Subject: Robot arm for our machine-tending cells

We run machine-tending cells in customers' machining halls. We own the cells and pay for every repair and every hour they stand still. We need a floor-mounted six-axis industrial arm and expect to take 300 a year.

The arm must carry 60 kg of gripper and workpiece. Their common centre of gravity can lie 150 mm ahead of the tool flange and 150 mm off its axis. Reach is 2258 mm from the first axis to the wrist centre. Another 20 kg of valves rides at the elbow. Machines stand all round the arm, so it may have no blind sector. The tool must turn at least five times either way before it has to unwind. We need 130 degrees a second on the three large axes and 220 on the wrist axes, and a return to a taught point within 0.1 mm.

It bolts to our floor plates: four M20 anchors on a 464 mm square, and two 16 mm locating pins 592 mm apart on one diagonal. The base, with its fixed connectors, must stay within 700 mm wide and 850 mm long. Our hoists allow 800 kg. Grippers have the ISO 9409-1-100-6-M8 interface.

The halls are wet with coolant, so the arm must be IP65. Our own control cabinet feeds it from 400 V three-phase. If the control fails at full speed and full load, the arm must still be brought to a stop at the end of its travel. With the drives off, we must be able to free each joint separately.

Two fitters should change any motor within four hours without taking the arm off its base, and we want few kinds of spares. The arm without its cabinet should cost us no more than about €40,000.

The designer's answer:

**1. Loads from the tool inward**

The tool weighs 60 × 9.81 = 589 N. Its centre lies 175 + 150 = 325 mm ahead of the wrist centre and 150 mm aside, a lever of 358 mm. That gives 211 N m on axes 4 and 5, or about 224 with the wrist's own weight. Axis 6 sees 589 × 0.15 = 88 N m.

With the arm stretched level, the tool alone puts 589 × 2.22 = 1.3 kN m on axis 2. The links and the elbow load raise this to an estimated 3.6 kN m. This case sizes the arm.

**2. A plain serial arm, with the wrist motors behind the elbow**

- The links are 400 mm forward to axis 2, 860 mm to axis 3, then 210 mm up and 975.5 mm forward. Reach is 400 + 860 + √(210² + 975.5²) = 2258 mm.
- A spring balancer taking half of axis 2's load on a 0.2 m lever would need 9 kN, with two more pivots to maintain. Reducer 2 is rated at 3700 N m, 3% above the estimated load, so the balancer is left out unless weighed parts show more.
- The three wrist motors weigh 23.6 kg. Near the wrist they would sit about 1 m further out and add 230 N m to axis 2, which has no such reserve. Behind the elbow they also keep every motor cable off axes 4 to 6, so the tool can turn many times.

**3. Three large motors of one kind**

Torques are in N m. The motor column is standstill torque times ratio, before losses.

| Axis | Holding need | Motor | Reducer | Axis rating | Speed, °/s |
|---|---|---|---|---|---|
| 1 | inertia only | 3330 | 3100 | 2500 | 135 |
| 2 | 3600 | 4290 | 3700 | 3650 | 135 |
| 3 | 1200 | 3270 | 1570 | 1570 | 135 |
| 4 | 224 | 363 | 490 | 260 | 265 |
| 5 | 224 | 344 | 268 | 240 | 250 |
| 6 | 88 | 247 | 122 | 120 | 340 |

- Axis 2 fixes the large motor: 4000 rpm through 159:1 is 151°/s. The drivers hold axes 1 to 3 to 135°/s, to spare their stops.
- Axis 3 could use a smaller motor. The price and the wish for few spares decide for the same one.
- Axis 1 has about 1000 kg m² when stretched (estimate). Its 4900 N m peak brings it to full speed in 0.5 s.
- Cycloidal reducers bring their own output bearings, so the large castings need no seats for main bearings.

**4. Iron up to the elbow, aluminium for elbow and forearm**

- Base, turret and upper arm are ductile iron. An aluminium upper arm with the same walls would bend more than twice as far, as its modulus is 72 GPa against about 170. The 800 kg limit leaves room for iron, which is also cheaper.
- The elbow housing and forearm are aluminium A356, because their weight acts on axis 2 at 0.86 m and beyond. The two small wrist castings are ductile iron again.
- The forearm's fluted neck is its slimmest part: 46.5 mm radius at the flute floors and 37 mm inside. About 440 N m gives 9 MPa there, under a sixth of the 60 MPa or so that sand-cast A356-T6 bears in fatigue.

**5. No blind sector on axis 1**

A fixed stop would cost about 7° each way, the half widths of stop and block seen from the axis. Here the turret's block pushes a slider 44 mm along a 50 mm bar, so the stop begins at 182°. The bar lies over the connector box behind the round base, which the 850 mm length allows.

**6. Two shafts inside the forearm**

- Motor 4 turns the whole forearm through a hollow reducer.
- Motor 5 drives a 45 mm tube, and motor 6 a 25 mm shaft inside it. Bevel gears pass both drives on in the wrist.
- Each long shaft is pressed and pinned at one end and slides on a key at the other, with 0.6 mm of float. The wrist can then be fitted as a finished unit.

**7. Crash energy**

- At 170, 150 and 165°/s, axes 1 to 3 would bring an estimated 5000, 3080 and 1280 J to their stops. These would have only 3 to 8% in hand, too little on estimates, and at 4000 rpm the motors could even give 194, 151 and 198°/s. So each driver itself limits its axis to 135°/s, which also holds when the control fails. It likewise limits the push to the axis's peak of 4900, 7800 or 3900 N m, as the motors' 80 N m could give about 9900, 12,700 and 9700.
- Axis 1: each honeycomb cartridge takes 90 kN × 57 mm = 5130 J, against about 5000 × (135 / 170)² = 3150 J. If the motor pushes at its peak through the whole stroke, 4900 N m × 0.22 rad adds 1080 J, which makes 4230.
- Axes 2 and 3: elastomer buffers take 3300 and 1390 J, against about 3080 × (135 / 150)² = 2490 J and 1280 × (135 / 165)² = 860 J. The arm's weight can add 3600 N m × cos 30° × 0.128 rad = 400 J and 1200 N m × 0.132 rad = 160 J. Over the whole stroke the motors would add 7800 N m × 0.128 rad = 1000 J and 3900 N m × 0.132 rad = 510 J, too much for both buffers. Cut within 30 ms of leaving the range, 2° into the buffers, they add 280 and 140 J, which makes 3170 and 1160. Axis 2 then has only 4% in hand, not counting its brake.
- All are renewed after a crash.
- Before release, these energies must be worked out again from weighed parts, with the brake's share on axis 2. If that axis still has so little in hand, it needs larger buffers.

**8. Cables and coolant**

- The loom rises through hollow reducer 1 in a fixed sleeve. A 1.2 m loop between two clips takes the twist, 150° a metre at half a turn.
- A 56 mm conduit then runs round the turret and through the upper arm to the elbow. It is gripped only at its ends.
- Connectors, brake board and terminal box form one drawer in the rear of the base. Six buttons release one brake each.
- O-rings close the reducer and motor joints, and lip seals the turning ones. Four more lip seals keep oil and grease out of the forearm.

**Making, at 300 a year**

- *Housings, arm links and terminal box:* sand casting, as this volume pays for no dies. It asks for 1.5° draft and 3 mm of stock on machined faces.
- *Gears:* 16MnCr5, teeth cut before case-hardening, bores and journals ground after. The flanks stay unground, so each spur mesh has 0.1 module of backlash.
- *Base ring, stop block and slider:* flame-cut S355 plate, then machined.
- *Brackets and panel:* laser-cut mild steel.
- *Motor plate and wrist gear cover:* milled from solid aluminium.
- *Sleeves, spacers, seal carrier, wrist cap and tool flange:* turned.
- *Long shafts:* sawn from drawn tube and bored at the ends.
- *Bought:* motors with brakes and encoders, reducers, bearings, seals, buffers, cartridges, connectors, conduit holders.

**Assembly**

1. Screw the ring to the base and fit the sleeve; push the stop bar through cartridges and slider; fit reducer 1 with its gear.
2. Lower the turret on; fit motor 1, reducer 2 and motor 2, then the upper arm.
3. On the bench, join elbow housing, reducer 4, forearm and the motor plate, which already carries motor 4. Slide in the finished wrist, and fit the remaining motors and reducer 3.
4. Screw this unit to the upper arm.
5. Lay in the loom, lowering its connector modules through the sleeve; close the drawer.
6. Set each axis to zero with gauge pins and run in.

**Service**

Each motor is unplugged and comes out from outside, once its axis is propped. The outer wrist motors' pinions are 92 mm across and pass the 95 mm pilots. Motor 4's pinion must slide through the neighbouring gear's teeth on its way.

**Check against the brief**

- *Payload with its offsets, and 20 kg at the elbow:* to be tested. Stretched level, axis 2 is at its rating, with nothing sure in hand, and axis 5 has 7%. Both loads must first be summed from weighed parts; above its rating, axis 2 needs the balancer, or a stronger motor and reducer, and axis 5 a stronger reducer.
- *Reach:* met, 2258 mm.
- *No blind sector:* met, 180° either way.
- *Tool turns:* met by the arm, 7.5 either way. The gripper's lines from the elbow would wind up, so they need a rotary feed-through at the flange, which isn't in the model, and the control must keep axis 4 within their slack.
- *Speeds:* met, at least 135 and 250°/s.
- *Return within 0.1 mm:* to be tested. If axis 1 came to a point from either side, its gear backlash alone would give 0.25 / 95 / 39 × 2433 = 0.16 mm at the flange. So the control must be programmed to bring it to each taught point from the same side, at the cost of a short extra move: the same flanks then touch, and this share drops out.
- *Floor plate and tool flange:* met: 22 mm holes for M20 on a 464 mm square, 16 mm pin holes 592 mm apart, six M8 on a 100 mm circle.
- *Base size:* met, about 585 × 720 mm.
- *Mass:* met. The specification gives 645 kg; an estimate from the parts gives about 700, which the scales must settle.
- *400 V supply:* met, all six motors are 400 V types.
- *IP65:* to be tested.
- *Stopping after a control failure:* to be tested on axis 1, whose cartridge also bears the motor's push. Missed on axes 2 and 3 as long as nothing cuts that push in time (axis 2 has only 4% in hand even then), on axis 5, which stops metal on metal, and on axes 4 and 6, which have only their brakes. Before release, a limit circuit apart from the control must cut the drives within 30 ms and set the brakes once any axis leaves its range. It must work from the motors' encoders, as switches at the wrist would need cables across axis 4. The run-on of axes 4 and 6 has to be worked out. Axis 5 needs a buffer, whose size, place and cost in travel have to be worked out too. The model has neither the limit circuit nor this buffer.
- *Freeing each joint:* met, one button per brake. A loaded axis drops when freed and must be propped first.
- *Motor change in four hours:* to be tested.
- *Repairs and spares:* three kinds of motor serve six axes, but all six reducers differ. Whether two can share a size, and their life in a tending cycle, has to be worked out.
- *Price:* not costed; quotes must be summed against the €40,000 before release. One large motor type, sand castings, unground flanks and no balancer serve it.

Weak spots still open:

- The conduit bends to about R120 at the ends of axes 2 and 3, tight for its size. Its maker must confirm this for constant flexing, or the loops must grow.
- The buffer lugs may yield locally in a full crash and need inspection. Axis 2's bear at least 3300 J / 30 mm = 110 kN; all must be worked out, and thickened if they yield.
- Unground teeth at up to 19 m/s may be noisy; if a measurement confirms it, they must be ground.

design.py (build123d, millimetres) builds the pieces and their assembly, and ends with product, the parts list, where each made piece names the folder of its shop programs. Its other words: bodies: what moves as one, the first standing still; joins: how the copies of a body hold; joints: a tree, each at 0 in the pose drawn; stops: copies that meet at the end of a range; couples: gears, screws, belts and cables; followers: pushed along until they touch; cables: drawn only; order: each copy with the way it comes from, and how far; show: about six seconds of the product at work; stands: false if it is held, hung or bolted down; mounted: what a wall, door or bench holds; pushed: stays until it is moved on; carries: the load of its use; yearly: how many are made in a year; spec: the ratings, loads, sizes and flows of such a product; drives: what moves each axis; tools: tool points with their payload. Part 1 of 5:

FILE: design.py
"""Six-axis industrial arm, 60 kg, 2258 mm reach. In each link's own frame x runs forward, y to the left and z up."""
import math
from functools import cache
from typing import NamedTuple

from build123d import *


# ---------------------------------------------------------------- axes
SHOULDER_X, SHOULDER_Z = 400, 550
ARM_LENGTH = 860
ELBOW_RISE = 210
FOREARM_LENGTH = 975.5
FLANGE_X = 175
A1, A2, A3, A4, A5, A6 = 25, 32, 35, 64, -67, 0

J0 = Rot(0, 0, -90)
J1 = J0 * Rot(0, 0, A1)
J2 = J1 * Pos(SHOULDER_X, 0, SHOULDER_Z) * Rot(0, A2, 0)
J3 = J2 * Pos(0, 0, ARM_LENGTH) * Rot(0, A3, 0)
J4 = J3 * Pos(0, 0, ELBOW_RISE) * Rot(A4, 0, 0)
JW = J4 * Pos(FOREARM_LENGTH, 0, 0)  # the wrist's centre
J5 = JW * Rot(0, A5, 0)
J6 = J5 * Rot(A6, 0, 0)

# ---------------------------------------------------------------- shop sizes
DRAFT = 1.5  # on cast walls
SLOPE = math.tan(math.radians(DRAFT))
STOCK = 3  # on cast faces that are machined
LEAD_IN = 0.8
PILOT_PLAY, MILLED_PLAY = 0.04, 0.16  # of a ground or turned spigot in its bore, and of a milled one
SHIM = 0.5  # nominal; each shim is chosen at assembly, in steps of 0.02
MASTER_D = 6  # each axis is mastered by a gauge pin through a pair of reamed holes
TIGHT = 0.012  # the interference of bearing rings, dowels and keys
PIN_PLAY, PIN_SLOT = 0.03, 2  # of a dowel across its slot, and along it
O_RING_SQUEEZE, O_RING_ROOM = 0.8, 1.36  # a groove's depth and width, in cords
GRIND = 0.15  # a side, left for the wheel
PITCH = {3: 0.5, 4: 0.7, 5: 0.8, 6: 1, 8: 1.25, 10: 1.5, 12: 1.75, 16: 2}
CLEAR = {3: 3.4, 4: 4.5, 5: 5.5, 6: 6.6, 8: 9, 10: 11, 12: 13.5, 16: 17.5}
CAP_HEAD = {3: (5.5, 2.5), 4: (7, 3), 5: (8.5, 4), 6: (10, 5), 8: (13, 6), 10: (16, 8), 12: (18, 10), 16: (24, 14)}  # ISO 4762: head, key
KEY_SEAT = {4: (4, 2.5, 1.8), 5: (5, 3, 2.3), 6: (6, 3.5, 2.8), 10: (8, 5, 3.3)}  # DIN 6885 by width: height, depth in shaft, depth in hub
UP, DOWN = (Align.CENTER, Align.CENTER, Align.MIN), (Align.CENTER, Align.CENTER, Align.MAX)


# ---------------------------------------------------------------- planes, sketches and machined features
def level(z, x=0, y=0):
    return Plane((x, y, z))


def across(y, x=0, z=0):
    """Square to y, looking to the right; its sketch axes are x and z."""
    return Plane((x, y, z), (1, 0, 0), (0, -1, 0))


def ahead(x, y=0, z=0):
    """Square to x, looking forward; its sketch axes are y and z."""
    return Plane((x, y, z), (0, 1, 0), (1, 0, 0))


def polar(r, angle, centre=(0, 0)):
    return centre[0] + r * math.cos(math.radians(angle)), centre[1] + r * math.sin(math.radians(angle))


def ring_of(r, count, start=0, centre=(0, 0)):
    return [polar(r, start + 360 * k / count, centre) for k in range(count)]


def groups_of(r, groups, each, step, start=0):
    return [polar(r, start + 360 * g / groups + step * (k - (each - 1) / 2)) for g in range(groups) for k in range(each)]


def corners(a, b):
    return [(a, b), (-a, b), (-a, -b), (a, -b)]


def outline(plane, points):
    """A sketch of straight lines through (u, v); a third number rounds that corner."""
    with BuildSketch(mode=Mode.PRIVATE) as sketch:
        with BuildLine():
            Polyline(*[p[:2] for p in points], close=True)
        make_face()
        for u, v, *radius in points:
            if radius:
                fillet(sketch.vertices().sort_by_distance((u, v, 0))[0], radius[0])
    face = sketch.sketch.face()
    return plane * (face if face.normal_at().Z > 0 else -face)


def oblong(plane, width, height, r):
    return outline(plane, [(*corner, r) for corner in corners(width / 2, height / 2)])


def half_section(plane, points):
    """The sketch of a round body's half section, (r, height) about the plane's normal."""
    return outline(Plane(plane.origin, plane.x_dir, -plane.y_dir), points)


def spin(plane, points, mode=Mode.ADD):
    revolve(half_section(plane, points), Axis(plane.origin, plane.z_dir), mode=mode)


def blend(casting, r, where=lambda middle: True):
    """Rounds the corners where the last feature meets what was there."""
    fillet([edge for edge in casting.edges(Select.NEW) if where(edge.center())], r)


def spigot(d):
    """The size of what centres in a bore d."""
    return d - PILOT_PLAY


def egg(plane, r0, r1, length):
    """A sketch of two circles, `length` apart along u, and their tangents."""
    angle = math.degrees(math.acos((r0 - r1) / length))
    a, b, c, d = polar(r0, angle), polar(r0, -angle), polar(r1, -angle, (length, 0)), polar(r1, angle, (length, 0))
    return plane * Face(Wire([Edge.make_three_point_arc(a, (-r0, 0), b), Edge.make_line(b, c), Edge.make_three_point_arc(c, (length + r1, 0), d),
                              Edge.make_line(d, a)]))


def place(plane, spot=(0, 0), height=0, side=1):
    return Location(Plane(plane.from_local_coords((*spot, height)), plane.x_dir, plane.z_dir * side))


class Holes(NamedTuple):
    """Holes that enter `face` at `spots`, from the side of its normal (side 1) or from behind (-1). Threads are plain."""
    face: Plane
    spots: list
    d: float
    depth: float
    kind: str = "drill"  # drill, tap or ream
    sink: tuple = (0, 0)  # counterbore: diameter, depth
    side: int = 1
    through: bool = False
    fine: float = 0  # pitch, if it isn't the coarse one
    point: bool = False  # the drill's point is drawn

    def places(self, height=0):
        return [place(self.face, spot, height * self.side, self.side) for spot in self.spots]

    def heads(self):
        return self.places(-self.sink[1])

    def threads(self):
        return [{"male": False, "d": self.d, "pitch": self.fine or PITCH[self.d], "from": list(a.position), "to": list(b.position)}
                for a, b in zip(self.places(), self.places(-self.depth))]


class Seat(NamedTuple):
    """A round machined face on `face`: cleared `high` above it out to diameter d, round an `island`. A fit has a lead-in at `mouth`."""
    face: Plane
    d: float
    high: float
    island: float = 0
    mouth: float = 0
    side: int = 1
    spots: tuple = ((0, 0),)

    def places(self):
        return [place(self.face, spot, 0, self.side) for spot in self.spots]


class Pad(NamedTuple):
    """A flat machined face: all within the rectangle, and up to `high` above `face`, is milled away."""
    face: Plane
    width: float
    height: float
    high: float
    side: int = 1
    r: float = 0  # in its corners, where they lie in metal

    def places(self):
        return [place(self.face, side=self.side)]


class PinSlot(NamedTuple):
    """For a dowel that only clocks a piece: close on its flanks, and free along the line from the `centre` that locates the piece."""
    face: Plane
    spot: tuple
    centre: tuple
    d: float
    depth: float
    side: int = 1

    def places(self):
        along = self.face.from_local_coords(self.spot) - self.face.from_local_coords(self.centre)
        return [Location(Plane(self.face.from_local_coords(self.spot), along, self.face.z_dir * self.side))]


def machine(*features):
    for f in features:
        if isinstance(f, PinSlot):
            with BuildSketch(Plane(f.places()[0]), mode=Mode.PRIVATE) as slot:
                SlotCenterToCenter(PIN_SLOT, f.d + PIN_PLAY)
            extrude(slot.sketch, -f.depth, mode=Mode.SUBTRACT)
        elif isinstance(f, Holes):
            with Locations(*f.places(STOCK)):
                Cylinder(f.d / 2, f.depth + STOCK * (2 if f.through else 1), align=DOWN, mode=Mode.SUBTRACT)
                if f.sink[0]:
                    Cylinder(f.sink[0] / 2, f.sink[1] + STOCK, align=DOWN, mode=Mode.SUBTRACT)
            if f.point:
                with Locations(*f.places(-f.depth)):
                    Cone(0, f.d / 2, 0.3 * f.d, align=DOWN, mode=Mode.SUBTRACT)
        elif isinstance(f, Pad):
            extrude(outline(Plane(f.places()[0]), [(*corner, f.r) if f.r else corner for corner in corners(f.width / 2, f.height / 2)]), f.high,
                    mode=Mode.SUBTRACT)
        else:
            r, inner = f.d / 2, f.island / 2
            if f.mouth and f.island:
                rim = [(r, f.high), (inner - LEAD_IN - f.high + f.mouth, f.high), (inner, f.mouth - LEAD_IN)]
            elif f.mouth:
                rim = [(r, f.mouth - LEAD_IN), (r + LEAD_IN, f.mouth), (0, f.mouth)]
            else:
                rim = [(r, f.high), (inner, f.high)]
            tool = Solid.revolve(half_section(Plane.XY, [(inner, 0), (r, 0), *rim]), 360, Axis.Z)
            with Locations(*f.places()):
                add(tool, mode=Mode.SUBTRACT)


def bore(mouth, d, depth, side=1, spots=((0, 0),)):
    """A fitting bore with its lead-in, `depth` into the face `mouth`."""
    return Seat(mouth.offset(-depth * side), d, depth, mouth=depth, side=side, spots=spots)


def plug_holes(face, spots, wall, side=1, sunk=0):
    """For taper plugs M12 x 1.5, which seal in their thread."""
    return Holes(face, spots, 12, wall, "tap", sink=(0, sunk), side=side, through=True, fine=1.5)


def master_hole(face, spot, depth, side=1, through=False, d=MASTER_D):
    return Holes(face, [spot], d, depth, "ream", side=side, through=through, point=not through)


def o_ring_groove(face, ring, side=1):
    """In `face`, which looks toward `side`, for an O-ring (bore, cord)."""
    middle, cord = sum(ring), ring[1]
    return Seat(face.offset(-side * O_RING_SQUEEZE * cord), middle + O_RING_ROOM * cord, cord, island=middle - O_RING_ROOM * cord, side=side)


def threads_of(*patterns):
    return [t for holes in patterns if isinstance(holes, Holes) and holes.kind == "tap" for t in holes.threads()]


# ---------------------------------------------------------------- bought drive units, their insides
class Plug(NamedTuple):
    """A keyed round plug, whose nut screws on to its socket."""
    d: int
    pitch: float
    thread: float
    nut: float
    length: float  # beyond the socket's mouth


POWER_PLUG, SMALL_PLUG, ENCODER_PLUG = Plug(40, 1.5, 12, 48, 87), Plug(23, 1, 9, 27, 53), Plug(17, 1, 8, 22, 45)  # no encoder's socket takes a power plug


class Buffer(NamedTuple):
    """A crash buffer, which gives two thirds of its height once and is then renewed."""
    d: float
    h: float
    stud: int
    stud_length: float

    def tap(self, face, side=1):
        return Holes(face, [(0, 0)], self.stud, self.stud_length + 2, "tap", side=side)


LARGE_BUFFER, SMALL_BUFFER = Buffer(60, 45, 10, 14), Buffer(45, 35, 8, 12)


class Seal(NamedTuple):
    """A shaft seal to DIN 3760. It is pressed against a shoulder, and its lip runs on a ground track that has a lead-in."""
    d: float
    outer: float
    high: float


# Four seals keep the forearm dry: round each end of the tube gear, round the tube bevel, and inside it
GEAR_SEAL, PLATE_SEAL, NECK_SEAL, SHAFT_SEAL = Seal(55, 68, 8), Seal(40, 52, 7), Seal(45, 55, 7), Seal(20, 27, 5)
SEAL_OVERSIZE = 0.08  # of a seal's jacket over its bore
TILT_SEAL = Seal(60, 72, 7)
LIP_LEAD_IN = 2, 1  # long, deep


class Motor(NamedTuple):
    """AC servo motor. Flange face on z = 0, shaft toward +z, sockets toward +x."""
    length: float
    flange: float
    flange_t: float
    flats: float
    corner: float  # from the axis to the body's chamfers
    pilot: float
    circle: float
    screw: int
    shaft: float
    collar: float  # the shaft's shoulder above the flange face
    reach: float
    key: tuple  # width, length
    end_screw: int
    stator: float  # across the stack
    rotor: float  # across the magnets

    def spots(self, centre=(0, 0)):
        return ring_of(self.circle / 2, 4, 45, centre)

    def holes(self):
        return Holes(level(-self.flange_t), self.spots(), CLEAR[self.screw], self.flange_t, side=-1)

    def end_hole(self):
        return Holes(level(self.reach), [(0, 0)], self.end_screw, 2.6 * self.end_screw, "tap")

    def key_place(self):
        return key_place(self.shaft, self.key[0], (self.collar + self.reach) / 2)

    def sockets(self):
        """The power and the signal socket: its mouth, and the plug that it takes."""
        if self.flange > 150:
            return [(Location(Plane((self.flats / 2 + 24, y, 52 - self.length), z_dir=(1, 0, 0))), plug) for y, plug in ((-26, POWER_PLUG), (24, ENCODER_PLUG))]
        return [(Location(Plane((self.flats / 2 + 17, y, 32 - self.length), z_dir=(0, 0, -1))), plug) for y, plug in ((-16, SMALL_PLUG), (16, ENCODER_PLUG))]


# The main motor has many poles and so a wide rotor: 110 across and 99 long, it gives 30 N m for long at the 16 kPa of a shut motor.
MAIN_MOTOR = Motor(222, 190, 16, 180, 104, 130, 230, 12, 32, 6, 50, (10, 32), 10, 170, 110)
LONG_MOTOR = Motor(246, 104, 12, 104, 58, 95, 115, 8, 16, 23, 54, (5, 25), 5, 92, 52)
SHORT_MOTOR = LONG_MOTOR._replace(length=201)
MOTOR_PILOT_H, MOTOR_SEAM = 3.5, 0.6


class Reducer(NamedTuple):
    """Cycloidal reducer with its own output bearings. The case's flange seats on z = 0; the carrier's face looks toward +z."""
    ratio: int
    flange: float
    flange_t: float
    body: float
    below: float  # the body's spigot under the flange
    above: float  # the body's end over the seat
    carrier: float
    face: float  # the carrier's face over the seat
    shaft: float  # the input shaft, where it runs in the carrier
    case_screw: int
    case_spots: list
    sink: float
    out_screw: int
    out_spots: list
    pin: int
    pin_spot: tuple
    pin_play: float = -TIGHT

    def case_holes(self):
        return Holes(level(self.flange_t), self.case_spots, CLEAR[self.case_screw], self.flange_t,
                     sink=(CAP_HEAD[self.case_screw][0] + 1.5, self.sink) if self.sink else (0, 0))

    def out_holes(self):
        return Holes(level(self.face), self.out_spots, self.out_screw, 2.2 * self.out_screw, "tap")

    def pin_hole(self):
        return Holes(level(self.face), [self.pin_spot], self.pin + self.pin_play, 1.5 * self.pin, "ream")

    def pin_place(self):
        return Pos(*self.pin_spot, self.face - 1.5 * self.pin)


REDUCER_1 = Reducer(39, 388, 98, 300, 6, 128, 336, 150, 116, 12, ring_of(182, 16, 11.25), 34, 12,
                    [polar(148, a) for a in (*range(-135, -60, 15), *range(0, 150, 15))], 10, polar(148, 97.5))
REDUCER_2 = Reducer(159, 340, 25, 270, 18, 88, 240, 97, 48, 12, ring_of(153, 16, 11.25), 13, 12, groups_of(98, 3, 6, 15, 90), 10, polar(98, 30))
REDUCER_3 = Reducer(121, 280, 23, 220, 15, 67, 196, 75, 48, 10, ring_of(125, 16, 11.25), 11, 10, groups_of(82, 3, 5, 16, 0), 10, polar(82, 60))
REDUCER_4 = Reducer(37, 284, 30, 220, 42, 30, 242, 34, 80, 8, ring_of(131, 16, 11.25), 9, 8, ring_of(112, 20), 8, polar(112, 9), 0.3)
REDUCER_5 = Reducer(45, 160, 12, 128, 0, 41, 108, 44, 26, 6, ring_of(72.5, 16, 11.25), 0, 6, ring_of(44, 14, 90 + 180 / 14), 5, polar(44, 90))
REDUCER_6 = Reducer(55, 126, 14, 98, 22, 14, 88, 18, 20, 5, ring_of(56, 10, 0), 6, 5, ring_of(38, 12, 15), 4, polar(38, 90))


def key_place(shaft, width, z):
    """A key on the +x side of a shaft along z, on the floor of its seat."""
    return Location(Plane((shaft / 2 - KEY_SEAT[width][1], 0, z), (0, 0, 1), (1, 0, 0)))


def mill_key_seat(where, width, length, play=-TIGHT):
    with BuildSketch(Plane(where), mode=Mode.PRIVATE) as slot:
        SlotOverall(length, width + play)
    extrude(slot.sketch, 2 * width, mode=Mode.SUBTRACT)


def broach_keyway(bore_d, width, z0, z1, play=0):
    top, half = bore_d / 2 + KEY_SEAT[width][2], (width + play) / 2
    extrude(outline(level(z0), [(0, -half), (top, -half), (top, half), (0, half)]), z1 - z0, mode=Mode.SUBTRACT)


# ---------------------------------------------------------------- base and axis 1
BASE_R, BASE_TOP_R, BASE_H = 288, 278, 180
BASE_WALL = 13
DECK_Z, DECK_T, DECK_BORE = 160, 24, 420  # the ring's seat
FOOT_AT, FOOT_R, FOOT_H, FOOT_SEAT_Z = 232, 44, 44, 36
ARCH_W, ARCH_H = 230, 20
BOX_BACK, BOX_TOP_BACK, BOX_FRONT, BOX_HALF, BOX_H = -395, -374, -286, 211, 250  # the connector box behind the base
BOX_NECK, BOX_ROOF, BOX_TOP = 150, 18, 338  # half its passage into the base; its sides rise as the two lugs of axis 1's stop
BOX_LEAN, PANEL_Z = math.atan2(BOX_TOP_BACK - BOX_BACK, BOX_TOP), 116
BOX_FACE = Plane((BOX_BACK + PANEL_Z * math.tan(BOX_LEAN), 0, PANEL_Z), (0, -1, 0), (-math.cos(BOX_LEAN), 0, math.sin(BOX_LEAN)))
PANEL, PANEL_WINDOW, PANEL_T = (232, 220), (186, 174), 4
PANEL_SPOTS = [*corners(105, 99), (0, 99), (0, -99), (105, 0), (-105, 0)]
BASE_LEAN = math.degrees(math.atan2(BASE_R - BASE_TOP_R, BASE_H))
STRIP_Z, STRIP_W, STRIP_T, STRIP_ARC, STRIP_SCREW_ARC = 164, 26, 2, 21, 18.5
ZERO_MARK = 0.3  # engraved, wide and deep
STRIP_R = BASE_R - STRIP_Z * math.tan(math.radians(BASE_LEAN)) + 0.1
STRIP_AT = Pos(STRIP_R, 0, STRIP_Z) * Rot(0, -BASE_LEAN, 0) * Pos(-STRIP_R, 0, 0)
STRIP_FACES = [Plane(STRIP_AT * Rot(0, 0, a) * Location(ahead(STRIP_R))) for a in (-STRIP_SCREW_ARC, STRIP_SCREW_ARC)]
EARTH_FACE = Plane(Pos(0, -BASE_R, 0) * Rot(-BASE_LEAN, 0, 0) * Location(across(0, 0, 66)))

RING_D, RING_Z, RING_T = 524, 156, 40
RING_SPOTS, POCKET_W, POCKET_Z = ring_of(238, 24, 7.5), 46, 178
RING_PIN = polar(222, 90)
R1_SEAT = level(194)
SLEEVE_D, SLEEVE_BORE, SLEEVE_COLLAR, SLEEVE_TOP = 70, 63, 76, 424
LINER = 60, 65, 30  # a polymer bush in each mouth of the sleeve keeps the cables off the steel
DRAIN_ANGLE, DRAIN_Z, SUMP_R = 135, 169, 142  # reducer 1 drains from its floor, through the ring and the base's rim
DRAIN_FACE = Plane(Rot(0, 0, DRAIN_ANGLE) * Location(ahead(RING_D / 2, 0, DRAIN_Z)))
BUNDLE_D, CLIP_RISE, CLIP_REACH = 47, 26.5, 35  # rubber-lined clips to DIN 3016 grip the cables at both ends of the length that twists
RELIEF_T, RELIEF_H, RELIEF_HALF, RELIEF_HOLES, RELIEF_HOLE_OUT = 4, 32, 15, 14, 17  # the angle that holds a clip
RELIEF_FOOT = CLIP_RISE + RELIEF_T + RELIEF_HOLE_OUT
LOW_CLIP = Plane((-130, -10, RING_Z), (0, -1, 0), (0, 0, 1))  # under the ring; the cables run along its x
MASTER_1_SPOT = polar(270, 7)  # in the base's rim and the turret's plate, in line at zero

# The stop of axis 1: a little beyond half a turn either way, the turret's block has pushed a slider along its bar to a crash cartridge.
# A cartridge takes up the stretched, loaded arm and its rotor at full speed, and then stands solid with the slider still in the block's way.
STOP_BAR_D, STOP_BAR_X, STOP_BAR_PLAY, STOP_BAR_FLOAT, STOP_WASHER = 50, -335, 0.08, 0.4, (13, 65, 8)
SLIDER_T, SLIDER_LENGTH, SLIDER_TRAVEL, SLIDER_GAP = 80, 70, 44, 0.5  # the roof, so close under it, keeps it from turning
CARTRIDGE = 51, 76, 80  # bore, outside, length
STOP_LUG_T, STOP_LUG_FILLET = 40, 4
STOP_BAR_Z = BOX_H + SLIDER_GAP + SLIDER_T / 2
STOP_LUG_Y = SLIDER_LENGTH / 2 + SLIDER_TRAVEL + CARTRIDGE[2]
STOP_LUG_FACES = [Plane((STOP_BAR_X, side * (STOP_LUG_Y + STOP_LUG_T), STOP_BAR_Z), (1, 0, 0), (0, side, 0)) for side in (1, -1)]

BASE_SOLE = Pad(level(0, -50), 720, 620, STOCK + 1, side=-1)
BASE_DECK = Seat(level(DECK_Z), RING_D + 4, 24)
BASE_PILOT = bore(level(DECK_Z), DECK_BORE, 6)
BASE_FEET = Seat(level(FOOT_SEAT_Z), 64, 40, spots=corners(FOOT_AT, FOOT_AT))
BASE_WASHER_SEATS = [Pad(face.shift_origin(face.origin + (0, 0, 20)), 130, 110, 8) for face in STOP_LUG_FACES]
BASE_BAR_BORES = [bore(face, STOP_BAR_D, STOP_LUG_T + 1) for face in STOP_LUG_FACES]
BASE_ANCHORS = Holes(level(FOOT_SEAT_Z), corners(FOOT_AT, FOOT_AT), 22, FOOT_SEAT_Z, through=True)  # for M20 anchor bolts
BASE_LOCATORS = Holes(level(0), ring_of(296, 2, 45), 16, 20, "ream", side=-1)  # for the foundation's round and diamond pin, 16 h6
BASE_RING_TAPS = Holes(level(DECK_Z), RING_SPOTS, 16, DECK_T, "tap", through=True)
BASE_PIN = Holes(level(DECK_Z), [RING_PIN], 10 - TIGHT, 15, "ream")
BASE_PANEL_TAPS = Holes(BOX_FACE, PANEL_SPOTS, 6, BASE_WALL, "tap", through=True)
BASE_STRIP_TAPS = [Holes(face, [(0, 0)], 4, 8, "tap") for face in STRIP_FACES]
BASE_EARTH_TAP = Holes(EARTH_FACE, [(0, 0)], 12, BASE_WALL, "tap", through=True)
BASE_DRAIN_WAY = Holes(DRAIN_FACE.offset(BASE_TOP_R + 1 - RING_D / 2), [(0, 0)], 14, BASE_TOP_R - 1 - RING_D / 2, through=True)
BASE_MASTER = master_hole(level(BASE_H), MASTER_1_SPOT, 10)
BASE_HOLES = [BASE_ANCHORS, BASE_LOCATORS, BASE_RING_TAPS, BASE_PIN, BASE_PANEL_TAPS, *BASE_STRIP_TAPS, BASE_EARTH_TAP, BASE_DRAIN_WAY, BASE_MASTER]


def box_plan(z, inset=0, front=BOX_FRONT, half=BOX_HALF):
    back, half, r = BOX_BACK + z * math.tan(BOX_LEAN) + inset / math.cos(BOX_LEAN), half - SLOPE * z - inset, 16 - inset / 2
    return outline(level(z), [(back, -half, r), (front - SLOPE * z, -half, r), (front - SLOPE * z, half, r), (back, half, r)])


def between_lugs(stock=0, slope=0):
    """The sketch, seen from ahead, of the room between the stop's lugs."""
    half, floor, top = STOP_LUG_Y - stock, BOX_H + stock, BOX_TOP + 1
    foot = half - slope * (top - floor)
    return outline(ahead(BOX_BACK), [(-half, top), (-foot, floor, STOP_LUG_FILLET), (foot, floor, STOP_LUG_FILLET), (half, top)])


@cache
def base_skin():
    with BuildPart() as skin:
        spin(Plane.XY, [(0, -STOCK), (BASE_R + STOCK * (BASE_R - BASE_TOP_R) / BASE_H, -STOCK), (BASE_TOP_R, BASE_H, 5), (0, BASE_H)])
        with BuildPart(mode=Mode.PRIVATE) as foot:
            extrude(egg(level(-STOCK, BASE_R - 85), 112, FOOT_R, FOOT_AT * math.sqrt(2) - BASE_R + 85), FOOT_H + STOCK, taper=6)
            fillet(foot.edges().group_by(Axis.Z)[-1], 9)
        with PolarLocations(0, 4, 45):
            add(foot.part)
        blend(skin, 14)
        loft([box_plan(z) for z in (-STOCK, BOX_TOP)])
        fillet(skin.edges().group_by(Axis.Z)[-1], 5)
        extrude(between_lugs(STOCK, SLOPE), BOX_FRONT - BOX_BACK, mode=Mode.SUBTRACT)
        loft([box_plan(z, 0.5, -205, BOX_NECK) for z in (-STOCK, BASE_H - 6)])
    return skin.part


@cache
def base_room():
    """The hollow under the deck and in the connector box, the arches between the feet, and the panel's window."""
    inner, under = BASE_R - BASE_WALL, DECK_Z - DECK_T
    lip = RING_D / 2 + 2 - STOCK
    with BuildPart() as room:
        spin(Plane.XY, [(0, -10), (inner, -10), (inner - 8, under, 12), (DECK_BORE / 2 - STOCK, under), (DECK_BORE / 2 - STOCK, DECK_Z + STOCK),
                        (lip, DECK_Z + STOCK), (lip, BASE_H + 5), (0, BASE_H + 5)])
        for top, front, half in (BOX_H - BOX_ROOF, BOX_FRONT - BASE_WALL, BOX_HALF), (DECK_Z, -278, BOX_NECK), (under - 2, -220, BOX_NECK):
            loft([box_plan(z, BASE_WALL, front, half) for z in (-10, top)])
        with BuildSketch(BOX_FACE.offset(4)):
            RectangleRounded(*PANEL_WINDOW, 12)
        extrude(amount=-BASE_WALL - 8)
        with BuildPart(mode=Mode.PRIVATE) as arch:
            with BuildSketch(ahead(200)):
                with BuildLine():
                    ThreePointArc((-ARCH_W / 2, -10), (0, ARCH_H), (ARCH_W / 2, -10))
                    Line((ARCH_W / 2, -10), (-ARCH_W / 2, -10))
                make_face()
            extrude(amount=BASE_R - 195)
        with PolarLocations(0, 3, -90, 270):
            add(arch.part)
    return room.part


def make_base():
    with BuildPart() as base:
        add(base_skin())
        add(base_room(), mode=Mode.SUBTRACT)
        extrude(between_lugs(), BOX_FRONT - BOX_BACK, mode=Mode.SUBTRACT)
        machine(BASE_SOLE, BASE_DECK, BASE_PILOT, BASE_FEET, *BASE_WASHER_SEATS, *BASE_BAR_BORES, *BASE_HOLES)
    return base.part


RING_UNDERSIDE = Seat(level(DECK_Z), RING_D + 10, DECK_Z - RING_Z, island=DECK_BORE - 2 * MILLED_PLAY, mouth=DECK_Z - RING_Z, side=-1)
RING_TOP = Seat(R1_SEAT, REDUCER_1.flange + 4, 4)
RING_PILOT = bore(R1_SEAT, REDUCER_1.body, REDUCER_1.below + 1)
RING_SLEEVE_BORE = bore(RING_PILOT.face, SLEEVE_D, RING_PILOT.face.origin.Z - RING_Z)
RING_SCREWS = Holes(level(POCKET_Z), RING_SPOTS, CLEAR[16], POCKET_Z - DECK_Z, through=True)
RING_TAPS = Holes(R1_SEAT, REDUCER_1.case_spots, 12, R1_SEAT.origin.Z - RING_Z, "tap", through=True)
RING_PIN_HOLE = Holes(level(DECK_Z), [RING_PIN], 10.1, 13, side=-1)
RING_SUMP = Holes(RING_PILOT.face, [polar(SUMP_R, DRAIN_ANGLE)], 12, RING_PILOT.face.origin.Z - DRAIN_Z + 6, point=True)
RING_DRAIN_WAY = Holes(DRAIN_FACE, [(0, 0)], 10.5, RING_D / 2 - SUMP_R - 2)
RING_DRAIN = Holes(DRAIN_FACE, [(0, 0)], 12, 14, "tap", fine=1.5)
RING_RELIEF_TAPS = Holes(LOW_CLIP, [(side * RELIEF_HOLES / 2, RELIEF_FOOT) for side in (-1, 1)], 6, 10, "tap", side=-1)
RING_HOLES = [RING_SCREWS, RING_TAPS, RING_PIN_HOLE, RING_SUMP, RING_DRAIN_WAY, RING_DRAIN, RING_RELIEF_TAPS]


def make_base_ring():
    with BuildPart() as ring:
        with Locations((0, 0, RING_Z)):
            Cylinder(RING_D / 2, RING_T, align=UP)
        with BuildSketch(level(POCKET_Z)):
            with PolarLocations(math.hypot(*RING_SPOTS[0]) + 20, len(RING_SPOTS), 7.5):
                SlotCenterToCenter(40, POCKET_W)
        extrude(amount=RING_T, mode=Mode.SUBTRACT)
        machine(RING_UNDERSIDE, RING_TOP, RING_PILOT, RING_SLEEVE_BORE, *RING_HOLES)
    return ring.part


# ---------------------------------------------------------------- turret
TURRET_Z = R1_SEAT.origin.Z + REDUCER_1.face
TURRET_PLATE_Z, TURRET_SEAT_Z, MOTOR_1_Z = 373, 364, 425
CHEEK_Y, CHEEK_BACK_Y, CHEEK_R, MOTOR_2_Y = -103, -63, 200, -22
TURRET_PARTING = CHEEK_Y - STOCK
MODULE_1, PINION_1_TEETH, GEAR_1_TEETH = 2.5, 24, 76
MOTOR_1_X = -MODULE_1 * (PINION_1_TEETH + GEAR_1_TEETH) / 2
GEAR_ROOM_D, GEAR_ROOM_Z, DRUM_R = 210, 408, 124
LEAD_WAY_AT, LEAD_WAY = (92, 486), (72, 40)  # the window in the cheek
R2_SEAT = across(CHEEK_Y, SHOULDER_X, SHOULDER_Z)
MOTOR_1_FACE, MOTOR_2_FACE = level(MOTOR_1_Z, MOTOR_1_X), across(MOTOR_2_Y, SHOULDER_X, SHOULDER_Z)
STOP_2_R, STOP_2_Y, STOP_2_X = 235, -142, (-49, -5)  # the upper arm's lug between its two buffers
MASTER_2_SPOT = sum(STOP_2_X) / 2, 186  # in that lug and the cheek, in line at zero
RANGE_1, RANGE_2, RANGE_3, RANGE_4, RANGE_5, RANGE_6 = (-180, 180), (-60, 125), (-90, 75), (-2700, 2700), (-123, 123), (-2700, 2700)
OVERRUN = 2  # degrees from the end of a range to its stop; the controller keeps within the range, and buffers are renewed after a crash
STOP_BLOCK_SPOTS, STOP_BLOCK_PINS, BLOCK_DOWEL = [(213, 38), (213, -38), (241, 0)], [(214, 0), (268, 0)], (20, 50)
POST_FEET, POST_HOLES = [(-150, 177, 180), (-20, -195, -25)], 30  # the conduit's two posts: x, y and its heading there, clear of the upper arm's sweep
RELIEF_SPOT = RELIEF_FOOT, CLIP_REACH

TURRET_SOLE = Pad(level(TURRET_Z, 10), 600, 420, 12, side=-1)
TURRET_PILOT = bore(level(TURRET_Z), GEAR_ROOM_D, 7, side=-1)
TURRET_MOTOR_1 = Pad(level(MOTOR_1_Z, MOTOR_1_X - 16), 230, 280, 12)
TURRET_SEAL_FACE = Seat(level(MOTOR_1_Z), 94, 12)
TURRET_POST_SEATS = Seat(level(TURRET_SEAT_Z), 78, 12, spots=[foot[:2] for foot in POST_FEET])
TURRET_RELIEF_SEAT = Seat(level(MOTOR_1_Z), 52, 12, spots=[RELIEF_SPOT])
TURRET_MOTOR_1_PILOT = bore(MOTOR_1_FACE, MAIN_MOTOR.pilot, 6)
TURRET_SEAL = bore(level(MOTOR_1_Z), 85, 12)
TURRET_SLEEVE_WAY = Seat(level(GEAR_ROOM_Z - 1), SLEEVE_D + 6, MOTOR_1_Z - GEAR_ROOM_Z)
TURRET_R2 = Seat(R2_SEAT, REDUCER_2.flange + 6, STOCK + 0.5)
TURRET_R2_PILOT = bore(R2_SEAT, REDUCER_2.body, REDUCER_2.below + 1)
TURRET_MOTOR_2 = Pad(MOTOR_2_FACE, 230, 230, STOCK + 1, side=-1)
TURRET_MOTOR_2_PILOT = bore(MOTOR_2_FACE, MAIN_MOTOR.pilot, 30, side=-1)
TURRET_SCREWS = Holes(level(TURRET_SEAT_Z), REDUCER_1.out_spots, CLEAR[12], TURRET_SEAT_Z - TURRET_Z, through=True)
TURRET_SCREW_SEATS = Seat(level(TURRET_SEAT_Z), 22, MOTOR_1_Z + 12 - TURRET_SEAT_Z, spots=REDUCER_1.out_spots)
TURRET_PIN = PinSlot(level(TURRET_Z), REDUCER_1.pin_spot, (0, 0), REDUCER_1.pin, 10, side=-1)
TURRET_MOTOR_1_TAPS = Holes(MOTOR_1_FACE, MAIN_MOTOR.spots(), 12, 24, "tap")
TURRET_MOTOR_2_TAPS = Holes(MOTOR_2_FACE, MAIN_MOTOR.spots(), 12, 24, "tap", side=-1)
TURRET_R2_TAPS = Holes(R2_SEAT, REDUCER_2.case_spots, 12, 22, "tap")
TURRET_STOP_TAPS = Holes(level(TURRET_Z), STOP_BLOCK_SPOTS, 12, 18, "tap", side=-1)
TURRET_STOP_PINS = Holes(level(TURRET_Z), STOP_BLOCK_PINS, BLOCK_DOWEL[0] - TIGHT, BLOCK_DOWEL[1] / 2, "ream", side=-1)
TURRET_POST_TAPS = Holes(level(TURRET_SEAT_Z), [polar(POST_HOLES / 2, heading + side * 90, (x, y)) for x, y, heading in POST_FEET for side in (-1, 1)], 8,
                         TURRET_SEAT_Z - TURRET_Z, "tap", through=True)
TURRET_MASTERS = (master_hole(level(TURRET_Z), MASTER_1_SPOT, 50, side=-1, through=True, d=10),
                  master_hole(R2_SEAT.offset(STOCK), MASTER_2_SPOT, CHEEK_BACK_Y - TURRET_PARTING, through=True))
TURRET_RELIEF_TAPS = Holes(level(MOTOR_1_Z, *RELIEF_SPOT), [(0, side * RELIEF_HOLES / 2) for side in (-1, 1)], 6, 10, "tap")
TURRET_PLUGS = plug_holes(across(CHEEK_BACK_Y, SHOULDER_X, SHOULDER_Z), [polar(128, a) for a in (90, -90)], CHEEK_BACK_Y - CHEEK_Y - REDUCER_2.below, side=-1)  # axis 2's outlet and inlet
TURRET_FILL, TURRET_DRAIN = plug_holes(level(GEAR_ROOM_Z + 22), [(80, -20)], 22), plug_holes(level(TURRET_Z), [(-179, 0)], 15, side=-1)  # axis 1's inlet, and the drain of the pinion's pocket
TURRET_LIFT_TAPS = Holes(level(TURRET_Z), [(-205, -160), (-215, 125), (70, -185), (120, 150)], 16, TURRET_PLATE_Z - TURRET_Z, "tap", side=-1, through=True)  # for lifting eyes
TURRET_HOLES = [TURRET_LIFT_TAPS, TURRET_SCREWS, TURRET_PIN, TURRET_MOTOR_1_TAPS, TURRET_MOTOR_2_TAPS, TURRET_R2_TAPS, TURRET_STOP_TAPS, TURRET_POST_TAPS,
                TURRET_RELIEF_TAPS, TURRET_PLUGS, TURRET_FILL, TURRET_DRAIN, TURRET_STOP_PINS, *TURRET_MASTERS]


def stop_lug(way, back):
    """The sketch of the lug that a buffer of the upper arm meets just beyond the range; `back` is its outline behind that face, as (depth, radius)."""
    face = STOP_2_X[way > 0] + way * LARGE_BUFFER.h
    turned = Plane(Pos(SHOULDER_X, 0, SHOULDER_Z) * Rot(0, RANGE_2[way > 0] + way * OVERRUN, 0) * Location(across(TURRET_PARTING)))
    lug = outline(turned, [(face, back[-1][1]), (face, back[0][1], 6), *[(face + way * depth, *rest) for depth, *rest in back]])
    return split(lug - turned * Face(Wire.make_circle(REDUCER_2.flange / 2 + 8)), level(TURRET_Z + 3), mode=Mode.PRIVATE)


def leaning(z, low):
    """The sketch, seen from ahead, of a floor at z on the parting that leans away from it on both sides, down to `low`."""
    return outline(ahead(-320),
                   [(-260, low), (260, low), (260, z - SLOPE * (260 - TURRET_PARTING)), (TURRET_PARTING, z), (-260, z - SLOPE * (260 + TURRET_PARTING))])


@cache
def turret_skin():
    hub, sole, parting = (SHOULDER_X, SHOULDER_Z), TURRET_Z - STOCK, TURRET_PARTING
    with BuildPart() as skin:
        plan = [(-284, parting), (-235, -225, 110), (60, -250, 200), (300, parting - 6, 20), (296, 30, 40), (130, 200, 150), (-250, 215, 110)]
        extrude(outline(level(sole - 10), plan), 60)
        underside = [(-255, TURRET_Z + 13), (-175, sole - 1.2), (parting, sole - 2.9), (170, sole + 2), (225, TURRET_Z + 10)]
        extrude(outline(ahead(-320), [*underside, (225, 400), (-255, 400)]), 640, mode=Mode.INTERSECT)
        extrude(leaning(TURRET_PLATE_Z, 300), 640, mode=Mode.INTERSECT)
        with BuildPart(mode=Mode.PRIVATE) as gear_box:
            back = MOTOR_1_X - MAIN_MOTOR.flange / 2
            plan = [(back - 8, parting), (back + 20, parting - 8), (0, -DRUM_R - 4, 300), (100, parting), (DRUM_R + 4, -70), (DRUM_R, 56, 90),
                    (40, DRUM_R + 8, 130), (-120, DRUM_R - 3, 200), (back - 2, 100, 18)]
            extrude(outline(level(TURRET_Z + 8), plan), 100)
            extrude(leaning(MOTOR_1_Z + STOCK + 6, 300), 640, mode=Mode.INTERSECT)
        add(gear_box.part)
        blend(skin, 5)
        with BuildSketch(across(parting)):
            with BuildLine():
                top, chin = polar(CHEEK_R, 96, hub), polar(CHEEK_R, -75, hub)
                ThreePointArc(top, polar(CHEEK_R, 0, hub), chin)
                Polyline(chin, (270, TURRET_Z + 2), (-20, TURRET_Z + 6), (-20, 440), (8, 546))
                ThreePointArc((8, 546), (164, 680), top)
            make_face()
        extrude(amount=parting - CHEEK_BACK_Y, taper=DRAFT)
        blend(skin, 4, lambda p: p.Y > CHEEK_BACK_Y - 1)
        extrude(outline(across(CHEEK_BACK_Y - 16), [(36, 452, 12), (232, 452, 12), (232, 676, 12), (120, 616, 150), (48, 530, 40)]), -18, taper=-8,
                mode=Mode.SUBTRACT)
        fillet(skin.edges(Select.LAST).filter_by_position(Axis.Y, CHEEK_BACK_Y - 17, CHEEK_BACK_Y - 15), 5)
        with BuildSketch(across(CHEEK_BACK_Y - 2, *hub)):
            RectangleRounded(216, 216, 30)
        extrude(amount=CHEEK_BACK_Y - 2 - MOTOR_2_Y - STOCK, taper=10)
        blend(skin, 8)
        web = lambda y, front, z0, z1: outline(across(y), [(100, z0), (front, z0), (front, z1), (100, z1)])
        loft([web(CHEEK_BACK_Y - 6, 470, 362, 408), web(24, 285, 365, 386)])
        tip = STOP_2_R + LARGE_BUFFER.d / 2 + 8
        for lug, deep in (stop_lug(1, [(120, tip), (120, 100), (90, 80)]), 42), (stop_lug(-1, [(30, tip, 8), (58, 180, 12), (58, 110), (30, 90)]), 18):
            extrude(lug, parting - STOP_2_Y + LARGE_BUFFER.d / 2 + 2, taper=DRAFT)
            extrude(lug, -deep, taper=DRAFT)
    return skin.part


@cache
def turret_room():
    """The gear rooms of axes 1 and 2, and the window in the cheek."""
    r, pilot = GEAR_ROOM_D / 2 - STOCK, MAIN_MOTOR.pilot / 2 - STOCK
    with BuildPart() as room:
        spin(Plane.XY, [(0, TURRET_Z - 10), (r, TURRET_Z - 10), (r, GEAR_ROOM_Z, 4), (0, GEAR_ROOM_Z)])
        spin(level(0, MOTOR_1_X), [(0, TURRET_Z + 12), (pilot, TURRET_Z + 12, 8), (pilot, MOTOR_1_Z + 10), (0, MOTOR_1_Z + 10)])
        deep, seat = CHEEK_Y - MOTOR_2_Y, REDUCER_2.body / 2 - STOCK
        spin(R2_SEAT, [(0, 10), (seat, 10), (seat, -REDUCER_2.below - 4), (88, -REDUCER_2.below - 4, 8), (82, deep + 22, 8), (pilot, deep + 22),
                       (pilot, deep - 10), (0, deep - 10)])
        with BuildSketch(across(CHEEK_Y - 8, *LEAD_WAY_AT)):
            SlotOverall(*LEAD_WAY)
        extrude(amount=-52)
    return room.part


def make_turret():
    with BuildPart() as turret:
        add(turret_skin())
        add(turret_room(), mode=Mode.SUBTRACT)
        machine(TURRET_SOLE, TURRET_PILOT, TURRET_MOTOR_1, TURRET_MOTOR_1_PILOT, TURRET_SEAL_FACE, TURRET_POST_SEATS, TURRET_RELIEF_SEAT, TURRET_SEAL,
                TURRET_SLEEVE_WAY, TURRET_SCREW_SEATS)
        machine(TURRET_R2, TURRET_R2_PILOT, TURRET_MOTOR_2, TURRET_MOTOR_2_PILOT, *TURRET_HOLES)
    return turret.part


# ---------------------------------------------------------------- upper arm
ARM_INNER_Y, ARM_OUTER_Y, ARM_BEVEL = -180, -358, 15
ARM_PARTING, ARM_WALL = -210, 14
ARM_LOW_R, ARM_WAIST, ARM_TOP_R = 153, 128, 134
ARM_LOW_RIM_Y, ARM_TOP_RIM_Y, ARM_RIM_ROUND = -260, -232, 3
ARM_LOW_FLOOR_Y, ARM_TOP_FLOOR_Y = -228, -212
ARM_WINDOW_Z, ARM_RIB, ARM_RIB_Y = (295, 655), 12, -250  # crossed ribs in the open inner side
ARM_SCOOPS = (170, 230, 124), (770, 236, 156)  # z, length and width of the conduit's two ways through the outer wall
ELBOW_Y = -115  # the seat of reducer 3
STOP_3_R, STOP_3_Y, LUG_T, LUG_ROOT, LUG_W = 177, -98, 30, 90, 48  # the lug that the elbow's buffers meet
ARM_CLAMP_Z, ARM_CLAMP_Y = (335, 615), -334  # the conduit's holders inside the arm
CONDUIT_D, CLAMP_SPAN = 56, 88


class ArmEnd(NamedTuple):
    """An end of the upper arm, screwed to a reducer's carrier."""
    z: float
    r: float
    reducer: Reducer
    seat_y: float
    floor_y: float

    def face(self):
        return across(self.seat_y - self.reducer.face, 0, self.z)

    def skirt_y(self):
        return self.seat_y - self.reducer.flange_t - 3

    def recess(self):
        return Seat(self.face().offset(-6), self.reducer.body + 3, self.skirt_y() - self.face().origin.Y, island=self.reducer.carrier - 30, side=-1)

    def pilot(self):
        return bore(self.face().offset(-6), self.reducer.carrier, 6, side=-1)

    def floor(self):
        return Seat(across(self.floor_y, 0, self.z), CAP_HEAD[self.reducer.out_screw][0] + 4, STOCK + 1, spots=self.reducer.out_spots)

    def screws(self):
        return Holes(across(self.floor_y, 0, self.z), self.reducer.out_spots, CLEAR[self.reducer.out_screw], self.face().origin.Y - self.floor_y, through=True)

    def pin(self):
        return PinSlot(self.face(), self.reducer.pin_spot, (0, 0), self.reducer.pin, 10, side=-1)

    def plugs(self):
        """The reducer's inlet and outlet for grease."""
        return plug_holes(across(self.floor_y - 16, 0, self.z), [(0, 0), (0, 24)], self.face().origin.Y - 8 - self.floor_y + 16)


ARM_ENDS = ArmEnd(0, ARM_LOW_R, REDUCER_2, CHEEK_Y, ARM_LOW_FLOOR_Y), ArmEnd(ARM_LENGTH, ARM_TOP_R, REDUCER_3, ELBOW_Y, ARM_TOP_FLOOR_Y)
ARM_BUFFER_TAPS = [LARGE_BUFFER.tap(Plane((x, STOP_2_Y, STOP_2_R), (0, 0, 1), (side, SLOPE, 0))) for x, side in zip(STOP_2_X, (-1, 1))]
ARM_MASTERS = (master_hole(across(STOP_2_Y + LARGE_BUFFER.d / 2), MASTER_2_SPOT, 10, side=-1),
               master_hole(level(ARM_LENGTH - STOP_3_R - LUG_W / 2), (0, STOP_3_Y), LUG_W, side=-1, through=True))
ARM_CLAMP_TAPS = Holes(across(ARM_CLAMP_Y), [(x, z) for z in ARM_CLAMP_Z for x in (-CLAMP_SPAN / 2, CLAMP_SPAN / 2)], 6, 13, "tap", side=-1)
ARM_HOLES = [*[h for end in ARM_ENDS for h in (end.screws(), end.pin(), end.plugs())], *ARM_BUFFER_TAPS, ARM_CLAMP_TAPS, *ARM_MASTERS]


def arm_side(y, inset=0):
    """The sketch of the upper arm from the side: two round ends and a waist."""
    low, top, waist = polar(ARM_LOW_R - inset, 6), polar(ARM_TOP_R - inset, -3, (0, ARM_LENGTH)), (ARM_WAIST - inset, 480)
    left = lambda p: (-p[0], p[1])
    arcs = [(low, waist, top), (top, (0, ARM_LENGTH + ARM_TOP_R - inset), left(top)), (left(top), left(waist), left(low)),
            (left(low), (0, inset - ARM_LOW_R), low)]
    return across(y) * Face(Wire([Edge.make_three_point_arc(*arc) for arc in arcs]))

@cache
def arm_skin():
    lean = lambda y: SLOPE * abs(y - ARM_PARTING)
    with BuildPart() as skin:
        edge = ARM_OUTER_Y + ARM_BEVEL
        loft([arm_side(ARM_INNER_Y, lean(ARM_INNER_Y)), arm_side(ARM_PARTING), arm_side(edge, lean(edge)), arm_side(ARM_OUTER_Y, lean(edge) + ARM_BEVEL)],
             ruled=True)
        out = ARM_OUTER_Y - 10
        extrude(outline(ahead(-200), [(out, 690), (ARM_OUTER_Y + 24, 742, 70), (ARM_TOP_RIM_Y, 780, 75), (ARM_TOP_RIM_Y, 1020), (out, 1020)]), 400,
                mode=Mode.SUBTRACT)
        blend(skin, ARM_RIM_ROUND)
        extrude(outline(ahead(-200), [(out, 140), (ARM_LOW_RIM_Y, 0, 120), (ARM_LOW_RIM_Y, -180), (out, -180)]), 400, mode=Mode.SUBTRACT)
        blend(skin, ARM_RIM_ROUND)
        for end in ARM_ENDS:
            high = end.skirt_y() - ARM_INNER_Y
            spin(across(ARM_INNER_Y, 0, end.z), [(0, 2), (end.r - 1.5, 2), (end.r - 1.5 - SLOPE * high, -high, 3), (0, -high)])
        root, (low, top) = ARM_INNER_Y - 2, ARM_ENDS
        lug = lambda y, x, z, thick, wide: oblong(across(y, x, z), thick, wide, 6)
        inner, outer, z = MASTER_2_SPOT[1] - 10, STOP_2_R + LARGE_BUFFER.d / 2 + 3, ARM_LENGTH - STOP_3_R
        extrude(lug(root, MASTER_2_SPOT[0], (inner + outer) / 2, STOP_2_X[1] - STOP_2_X[0] + 2 * SLOPE * (STOP_2_Y - root), outer - inner),
                root - STOP_2_Y - LARGE_BUFFER.d / 2, taper=DRAFT)
        blend(skin, 5)
        knee, tip = STOP_3_Y - SMALL_BUFFER.d / 2 - 2, STOP_3_Y + SMALL_BUFFER.d / 2
        loft([lug(y, 0, z, thick + 2 * SLOPE * (STOP_3_Y - y), LUG_W + 2 * SLOPE * (STOP_3_Y - y)) for y, thick in ((root, LUG_ROOT), (knee, LUG_T), (tip, LUG_T))],
             ruled=True)
        blend(skin, 5)
        for end, x, z0, z1 in (low, MASTER_2_SPOT[0], low.r - 12, STOP_2_R), (top, 0, z, ARM_LENGTH - top.r + 9):  # a web ties each lug to its end
            extrude(outline(across(root), [(x - 14, z0), (x + 14, z0), (x + 14, z1), (x - 14, z1)]), root - end.skirt_y() + 4, taper=DRAFT)
    return skin.part


@cache
def arm_room():
    """The hollow from scoop to scoop, with the window on the inner side; ribs, bosses and the ends' floors stand in it."""
    low, top = ARM_WINDOW_Z
    with BuildPart() as room:
        inner = ARM_OUTER_Y + ARM_WALL
        loft([arm_side(ARM_INNER_Y - ARM_WALL, ARM_WALL), arm_side(inner + 10, ARM_WALL + 3), arm_side(inner, ARM_WALL + 13)], ruled=True)
        with BuildSketch(across(ARM_INNER_Y + 5, 0, (low + top) / 2)):
            RectangleRounded(2 * ARM_WAIST - 60, top - low, 18)
        extrude(amount=ARM_WALL + 10)
        with BuildSketch(across(inner + 12)):
            for z, length, width in ARM_SCOOPS:
                with Locations((0, z)):
                    SlotOverall(length, width, rotation=90)
        extrude(amount=ARM_WALL + 20)
        with BuildSketch(across(ARM_INNER_Y + 6, 0, (low + top) / 2)):
            for lean in (-30, 30):
                Rectangle(ARM_RIB, 520, rotation=lean)
            with Locations(*[(0, z - (low + top) / 2) for z in (STOP_2_R, ARM_LENGTH - STOP_3_R)]):  # behind the stops' lugs
                Rectangle(2 * ARM_LOW_R, ARM_RIB)
        extrude(amount=ARM_INNER_Y + 6 - ARM_RIB_Y, mode=Mode.SUBTRACT)
        with BuildSketch(across(inner - 2)):
            with Locations(*[(0, z) for z in ARM_CLAMP_Z]):
                SlotCenterToCenter(CLAMP_SPAN, 30)
        extrude(amount=inner - 2 - ARM_CLAMP_Y, mode=Mode.SUBTRACT)
        for end in ARM_ENDS:
            floor, r = ARM_INNER_Y - end.floor_y, math.hypot(*end.reducer.out_spots[0])
            spin(across(ARM_INNER_Y, 0, end.z),
                 [(0, 0), (end.r, 0), (end.r - 4, floor + 2), (r - 14, floor + 2), (r - 18, floor - 2), (46, floor - 2), (38, floor + 16, 4), (0, floor + 16)],
                 Mode.SUBTRACT)
    return room.part


@cache
def arm_recesses():
    """The cast hollows for the two reducers."""
    with BuildPart() as hollows:
        for end in ARM_ENDS:
            r, pilot, mouth = end.recess().d / 2 - STOCK, end.reducer.carrier / 2 - STOCK, end.face().origin.Y - end.skirt_y() - 5
            spin(end.face(), [(0, mouth), (r + 1.6, mouth), (r, -6 - STOCK), (pilot + 0.5, -6 - STOCK), (pilot, -STOCK), (58, -STOCK), (48, 8), (0, 8)])
    return hollows.part


def make_upper_arm():
    with BuildPart() as arm:
        add(arm_skin())
        add([arm_room(), arm_recesses()], mode=Mode.SUBTRACT)
        for end in ARM_ENDS:
            machine(end.recess(), end.pilot(), end.floor())
        machine(*ARM_HOLES)
    return arm.part


# ---------------------------------------------------------------- elbow housing
HUB_R, HUB_Y, MOTOR_3_Y = 140, -77, -72  # motor 3 sits on a boss on the hub's cast face
DRUM_X, DRUM_FRONT, DRUM_4_R = 106, 158, 142
PLATE_X, PLATE_T, LOBE_FRONT = -46, 20, 44
MODULE_4, PINION_4_TEETH, GEAR_4_TEETH = 2, 44, 96
MOTOR_SPAN = MODULE_4 * (PINION_4_TEETH + GEAR_4_TEETH) / 2
CASE_R, LOBE_R, CASE_WALL = 112, 68, 11  # the gear case under the wrist motors
RAIL_Y, RAIL_W, RAIL_Z, RAIL_X = 102, 42, 350, (62, 134)
RAIL_BACK, RAIL_FRONT, RAIL_NOSE = 36, 150, 7  # the right rail runs on to the back of the case, under the lead bar
EAR_Y, EAR_T, MASTER_4_X = (147, 160), 24, 198  # an ear reaches over the forearm's flange
RAIL_SIDE = across(-RAIL_Y - RAIL_W / 2)
R3_SEAT, R4_SEAT = across(ELBOW_Y), ahead(DRUM_FRONT, 0, ELBOW_RISE)
MOTOR_3_FACE, PLATE_FACE, PLATE_BACK = across(MOTOR_3_Y), ahead(PLATE_X + PLATE_T, 0, ELBOW_RISE), ahead(PLATE_X, 0, ELBOW_RISE)
WRIST_MOTOR_SPOTS = [(-MOTOR_SPAN, 0), (MOTOR_SPAN, 0), (0, 0)]  # motors 4, 5 and 6
PLATE_SPOTS = [*[polar(CASE_R - CASE_WALL / 2, a) for a in (45, 75, 105, 135, 235, 305)],
               *[polar(LOBE_R - 8, 90 + s * (90 + a), (s * MOTOR_SPAN, 0)) for s in (-1, 1) for a in (90, 180, 270)]]
PLATE_PINS = [polar(LOBE_R - 8, 90 + s * 292, (s * MOTOR_SPAN, 0)) for s in (-1, 1)]
BUFFER_3_FACES = [Plane(Rot(0, -(angle + way * OVERRUN), 0) * Location(Plane((way * (LUG_T / 2 + SMALL_BUFFER.h + 1), STOP_3_Y, -STOP_3_R), (0, 0, 1), (-way, 0, 0))))
                  for angle, way in ((RANGE_3[1], 1), (RANGE_3[0], -1))]
# Each buffer's lug, from its seat: toward axis 3, and behind the seat. It runs out as a rib into the hub and the saddle, and has a fillet on the seat's side.
LUG_HEEL = STOP_3_R - math.sqrt(HUB_R ** 2 - (LUG_T / 2 + SMALL_BUFFER.h + 1) ** 2)
ELBOW_LUG_W = 40
LUG_SEAT = [(-24, 0, 6), (LUG_HEEL, 0, 12), (LUG_HEEL - 6, -24), (120, -24)]
ELBOW_LUGS = [*LUG_SEAT, (120, 110), (66, 110), (46, 68, 12), (-24, 50, 10)], [*LUG_SEAT, (150, 86), (46, 86, 60), (-24, 56, 14)]  # front, rear

ELBOW_R3 = Seat(R3_SEAT, 2 * HUB_R + 3, STOCK + 1)
ELBOW_R3_PILOT = bore(R3_SEAT, REDUCER_3.body, REDUCER_3.below + 1)
ELBOW_MOTOR_3 = Seat(MOTOR_3_FACE, 158, STOCK + 1, side=-1)
ELBOW_MOTOR_3_PADS = Seat(MOTOR_3_FACE, 22, STOCK + 1, side=-1, spots=MAIN_MOTOR.spots())
ELBOW_MOTOR_3_PILOT = bore(MOTOR_3_FACE, MAIN_MOTOR.pilot, MOTOR_3_Y - ELBOW_Y - REDUCER_3.below - 1, side=-1)
ELBOW_R4 = Seat(R4_SEAT, 2 * DRUM_4_R + 8, STOCK + 1)
ELBOW_RAILS = Pad(level(RAIL_Z, 70), 220, 270, STOCK + 1)
ELBOW_RAIL_SIDE = Pad(across(RAIL_SIDE.origin.Y, 70, RAIL_Z - 26), 220, 80, 8)
ELBOW_STAY_SEAT = Pad(across(RAIL_SIDE.origin.Y, 75, RAIL_Z - 80), 50, 100, 8, r=10)
ELBOW_GATE = Pad(across(MOTOR_SPAN + LOBE_R - 1, 10, ELBOW_RISE), 100, 40, 8, side=-1)  # where the gate is milled off
ELBOW_R4_PILOT = bore(R4_SEAT, REDUCER_4.body, REDUCER_4.below + 2)
ELBOW_R3_TAPS = Holes(R3_SEAT, REDUCER_3.case_spots, 10, 26, "tap")
ELBOW_MOTOR_3_TAPS = Holes(MOTOR_3_FACE, MAIN_MOTOR.spots(), 12, 21, "tap", side=-1)
ELBOW_R4_TAPS = Holes(R4_SEAT, REDUCER_4.case_spots, 8, 18, "tap")
ELBOW_PLATE_TAPS = Holes(PLATE_FACE, PLATE_SPOTS, 5, 13, "tap", side=-1)
ELBOW_PLATE_PINS = Holes(PLATE_FACE, PLATE_PINS, 6 - TIGHT, 9, "ream", side=-1)
ELBOW_RAIL_TAPS = Holes(level(RAIL_Z), [(x, y) for x in RAIL_X for y in (-RAIL_Y, RAIL_Y)], 8, 14, "tap")
ELBOW_BRACKET_TAPS = Holes(RAIL_SIDE, [(88, RAIL_Z - 20), (120, RAIL_Z - 20), (86, RAIL_Z - 95)], 8, 15, "tap")
ELBOW_BAR_TAPS = Holes(level(RAIL_Z), [(-10, -RAIL_Y + y) for y in (-11, 11)], 6, 13, "tap")
ELBOW_PLUGS = [*[plug_holes(Plane(Pos(70, 0, ELBOW_RISE) * Rot(angle, 0, 0) * Pos(0, 0, CASE_R - 0.5)), [(0, 0)], CASE_WALL + 1) for angle in (0, -120)],  # the gear case's fill and drain
               plug_holes(across(HUB_Y), [(0, -103)], HUB_Y - ELBOW_Y - REDUCER_3.below - 1, side=-1)]  # axis 3's vent
ELBOW_BUFFER_TAPS = [SMALL_BUFFER.tap(face) for face in BUFFER_3_FACES]
ELBOW_MASTERS = (master_hole(level(-HUB_R), (0, STOP_3_Y), 8, side=-1),
                 master_hole(across(EAR_Y[1]), (MASTER_4_X, ELBOW_RISE), EAR_Y[1] - EAR_Y[0], side=-1, through=True))  # axes 3 and 4, at zero
ELBOW_FIXTURE_HOLES = Holes(R4_SEAT, ring_of(math.hypot(*REDUCER_4.case_spots[0]), 2, 90), 8, DRUM_FRONT - DRUM_X + 2, through=True)
ELBOW_HOLES = [ELBOW_FIXTURE_HOLES, ELBOW_R3_TAPS, ELBOW_MOTOR_3_TAPS, ELBOW_R4_TAPS, ELBOW_PLATE_TAPS, ELBOW_PLATE_PINS, ELBOW_RAIL_TAPS, *ELBOW_BUFFER_TAPS,
               ELBOW_BRACKET_TAPS, ELBOW_BAR_TAPS, *ELBOW_PLUGS, *ELBOW_MASTERS]
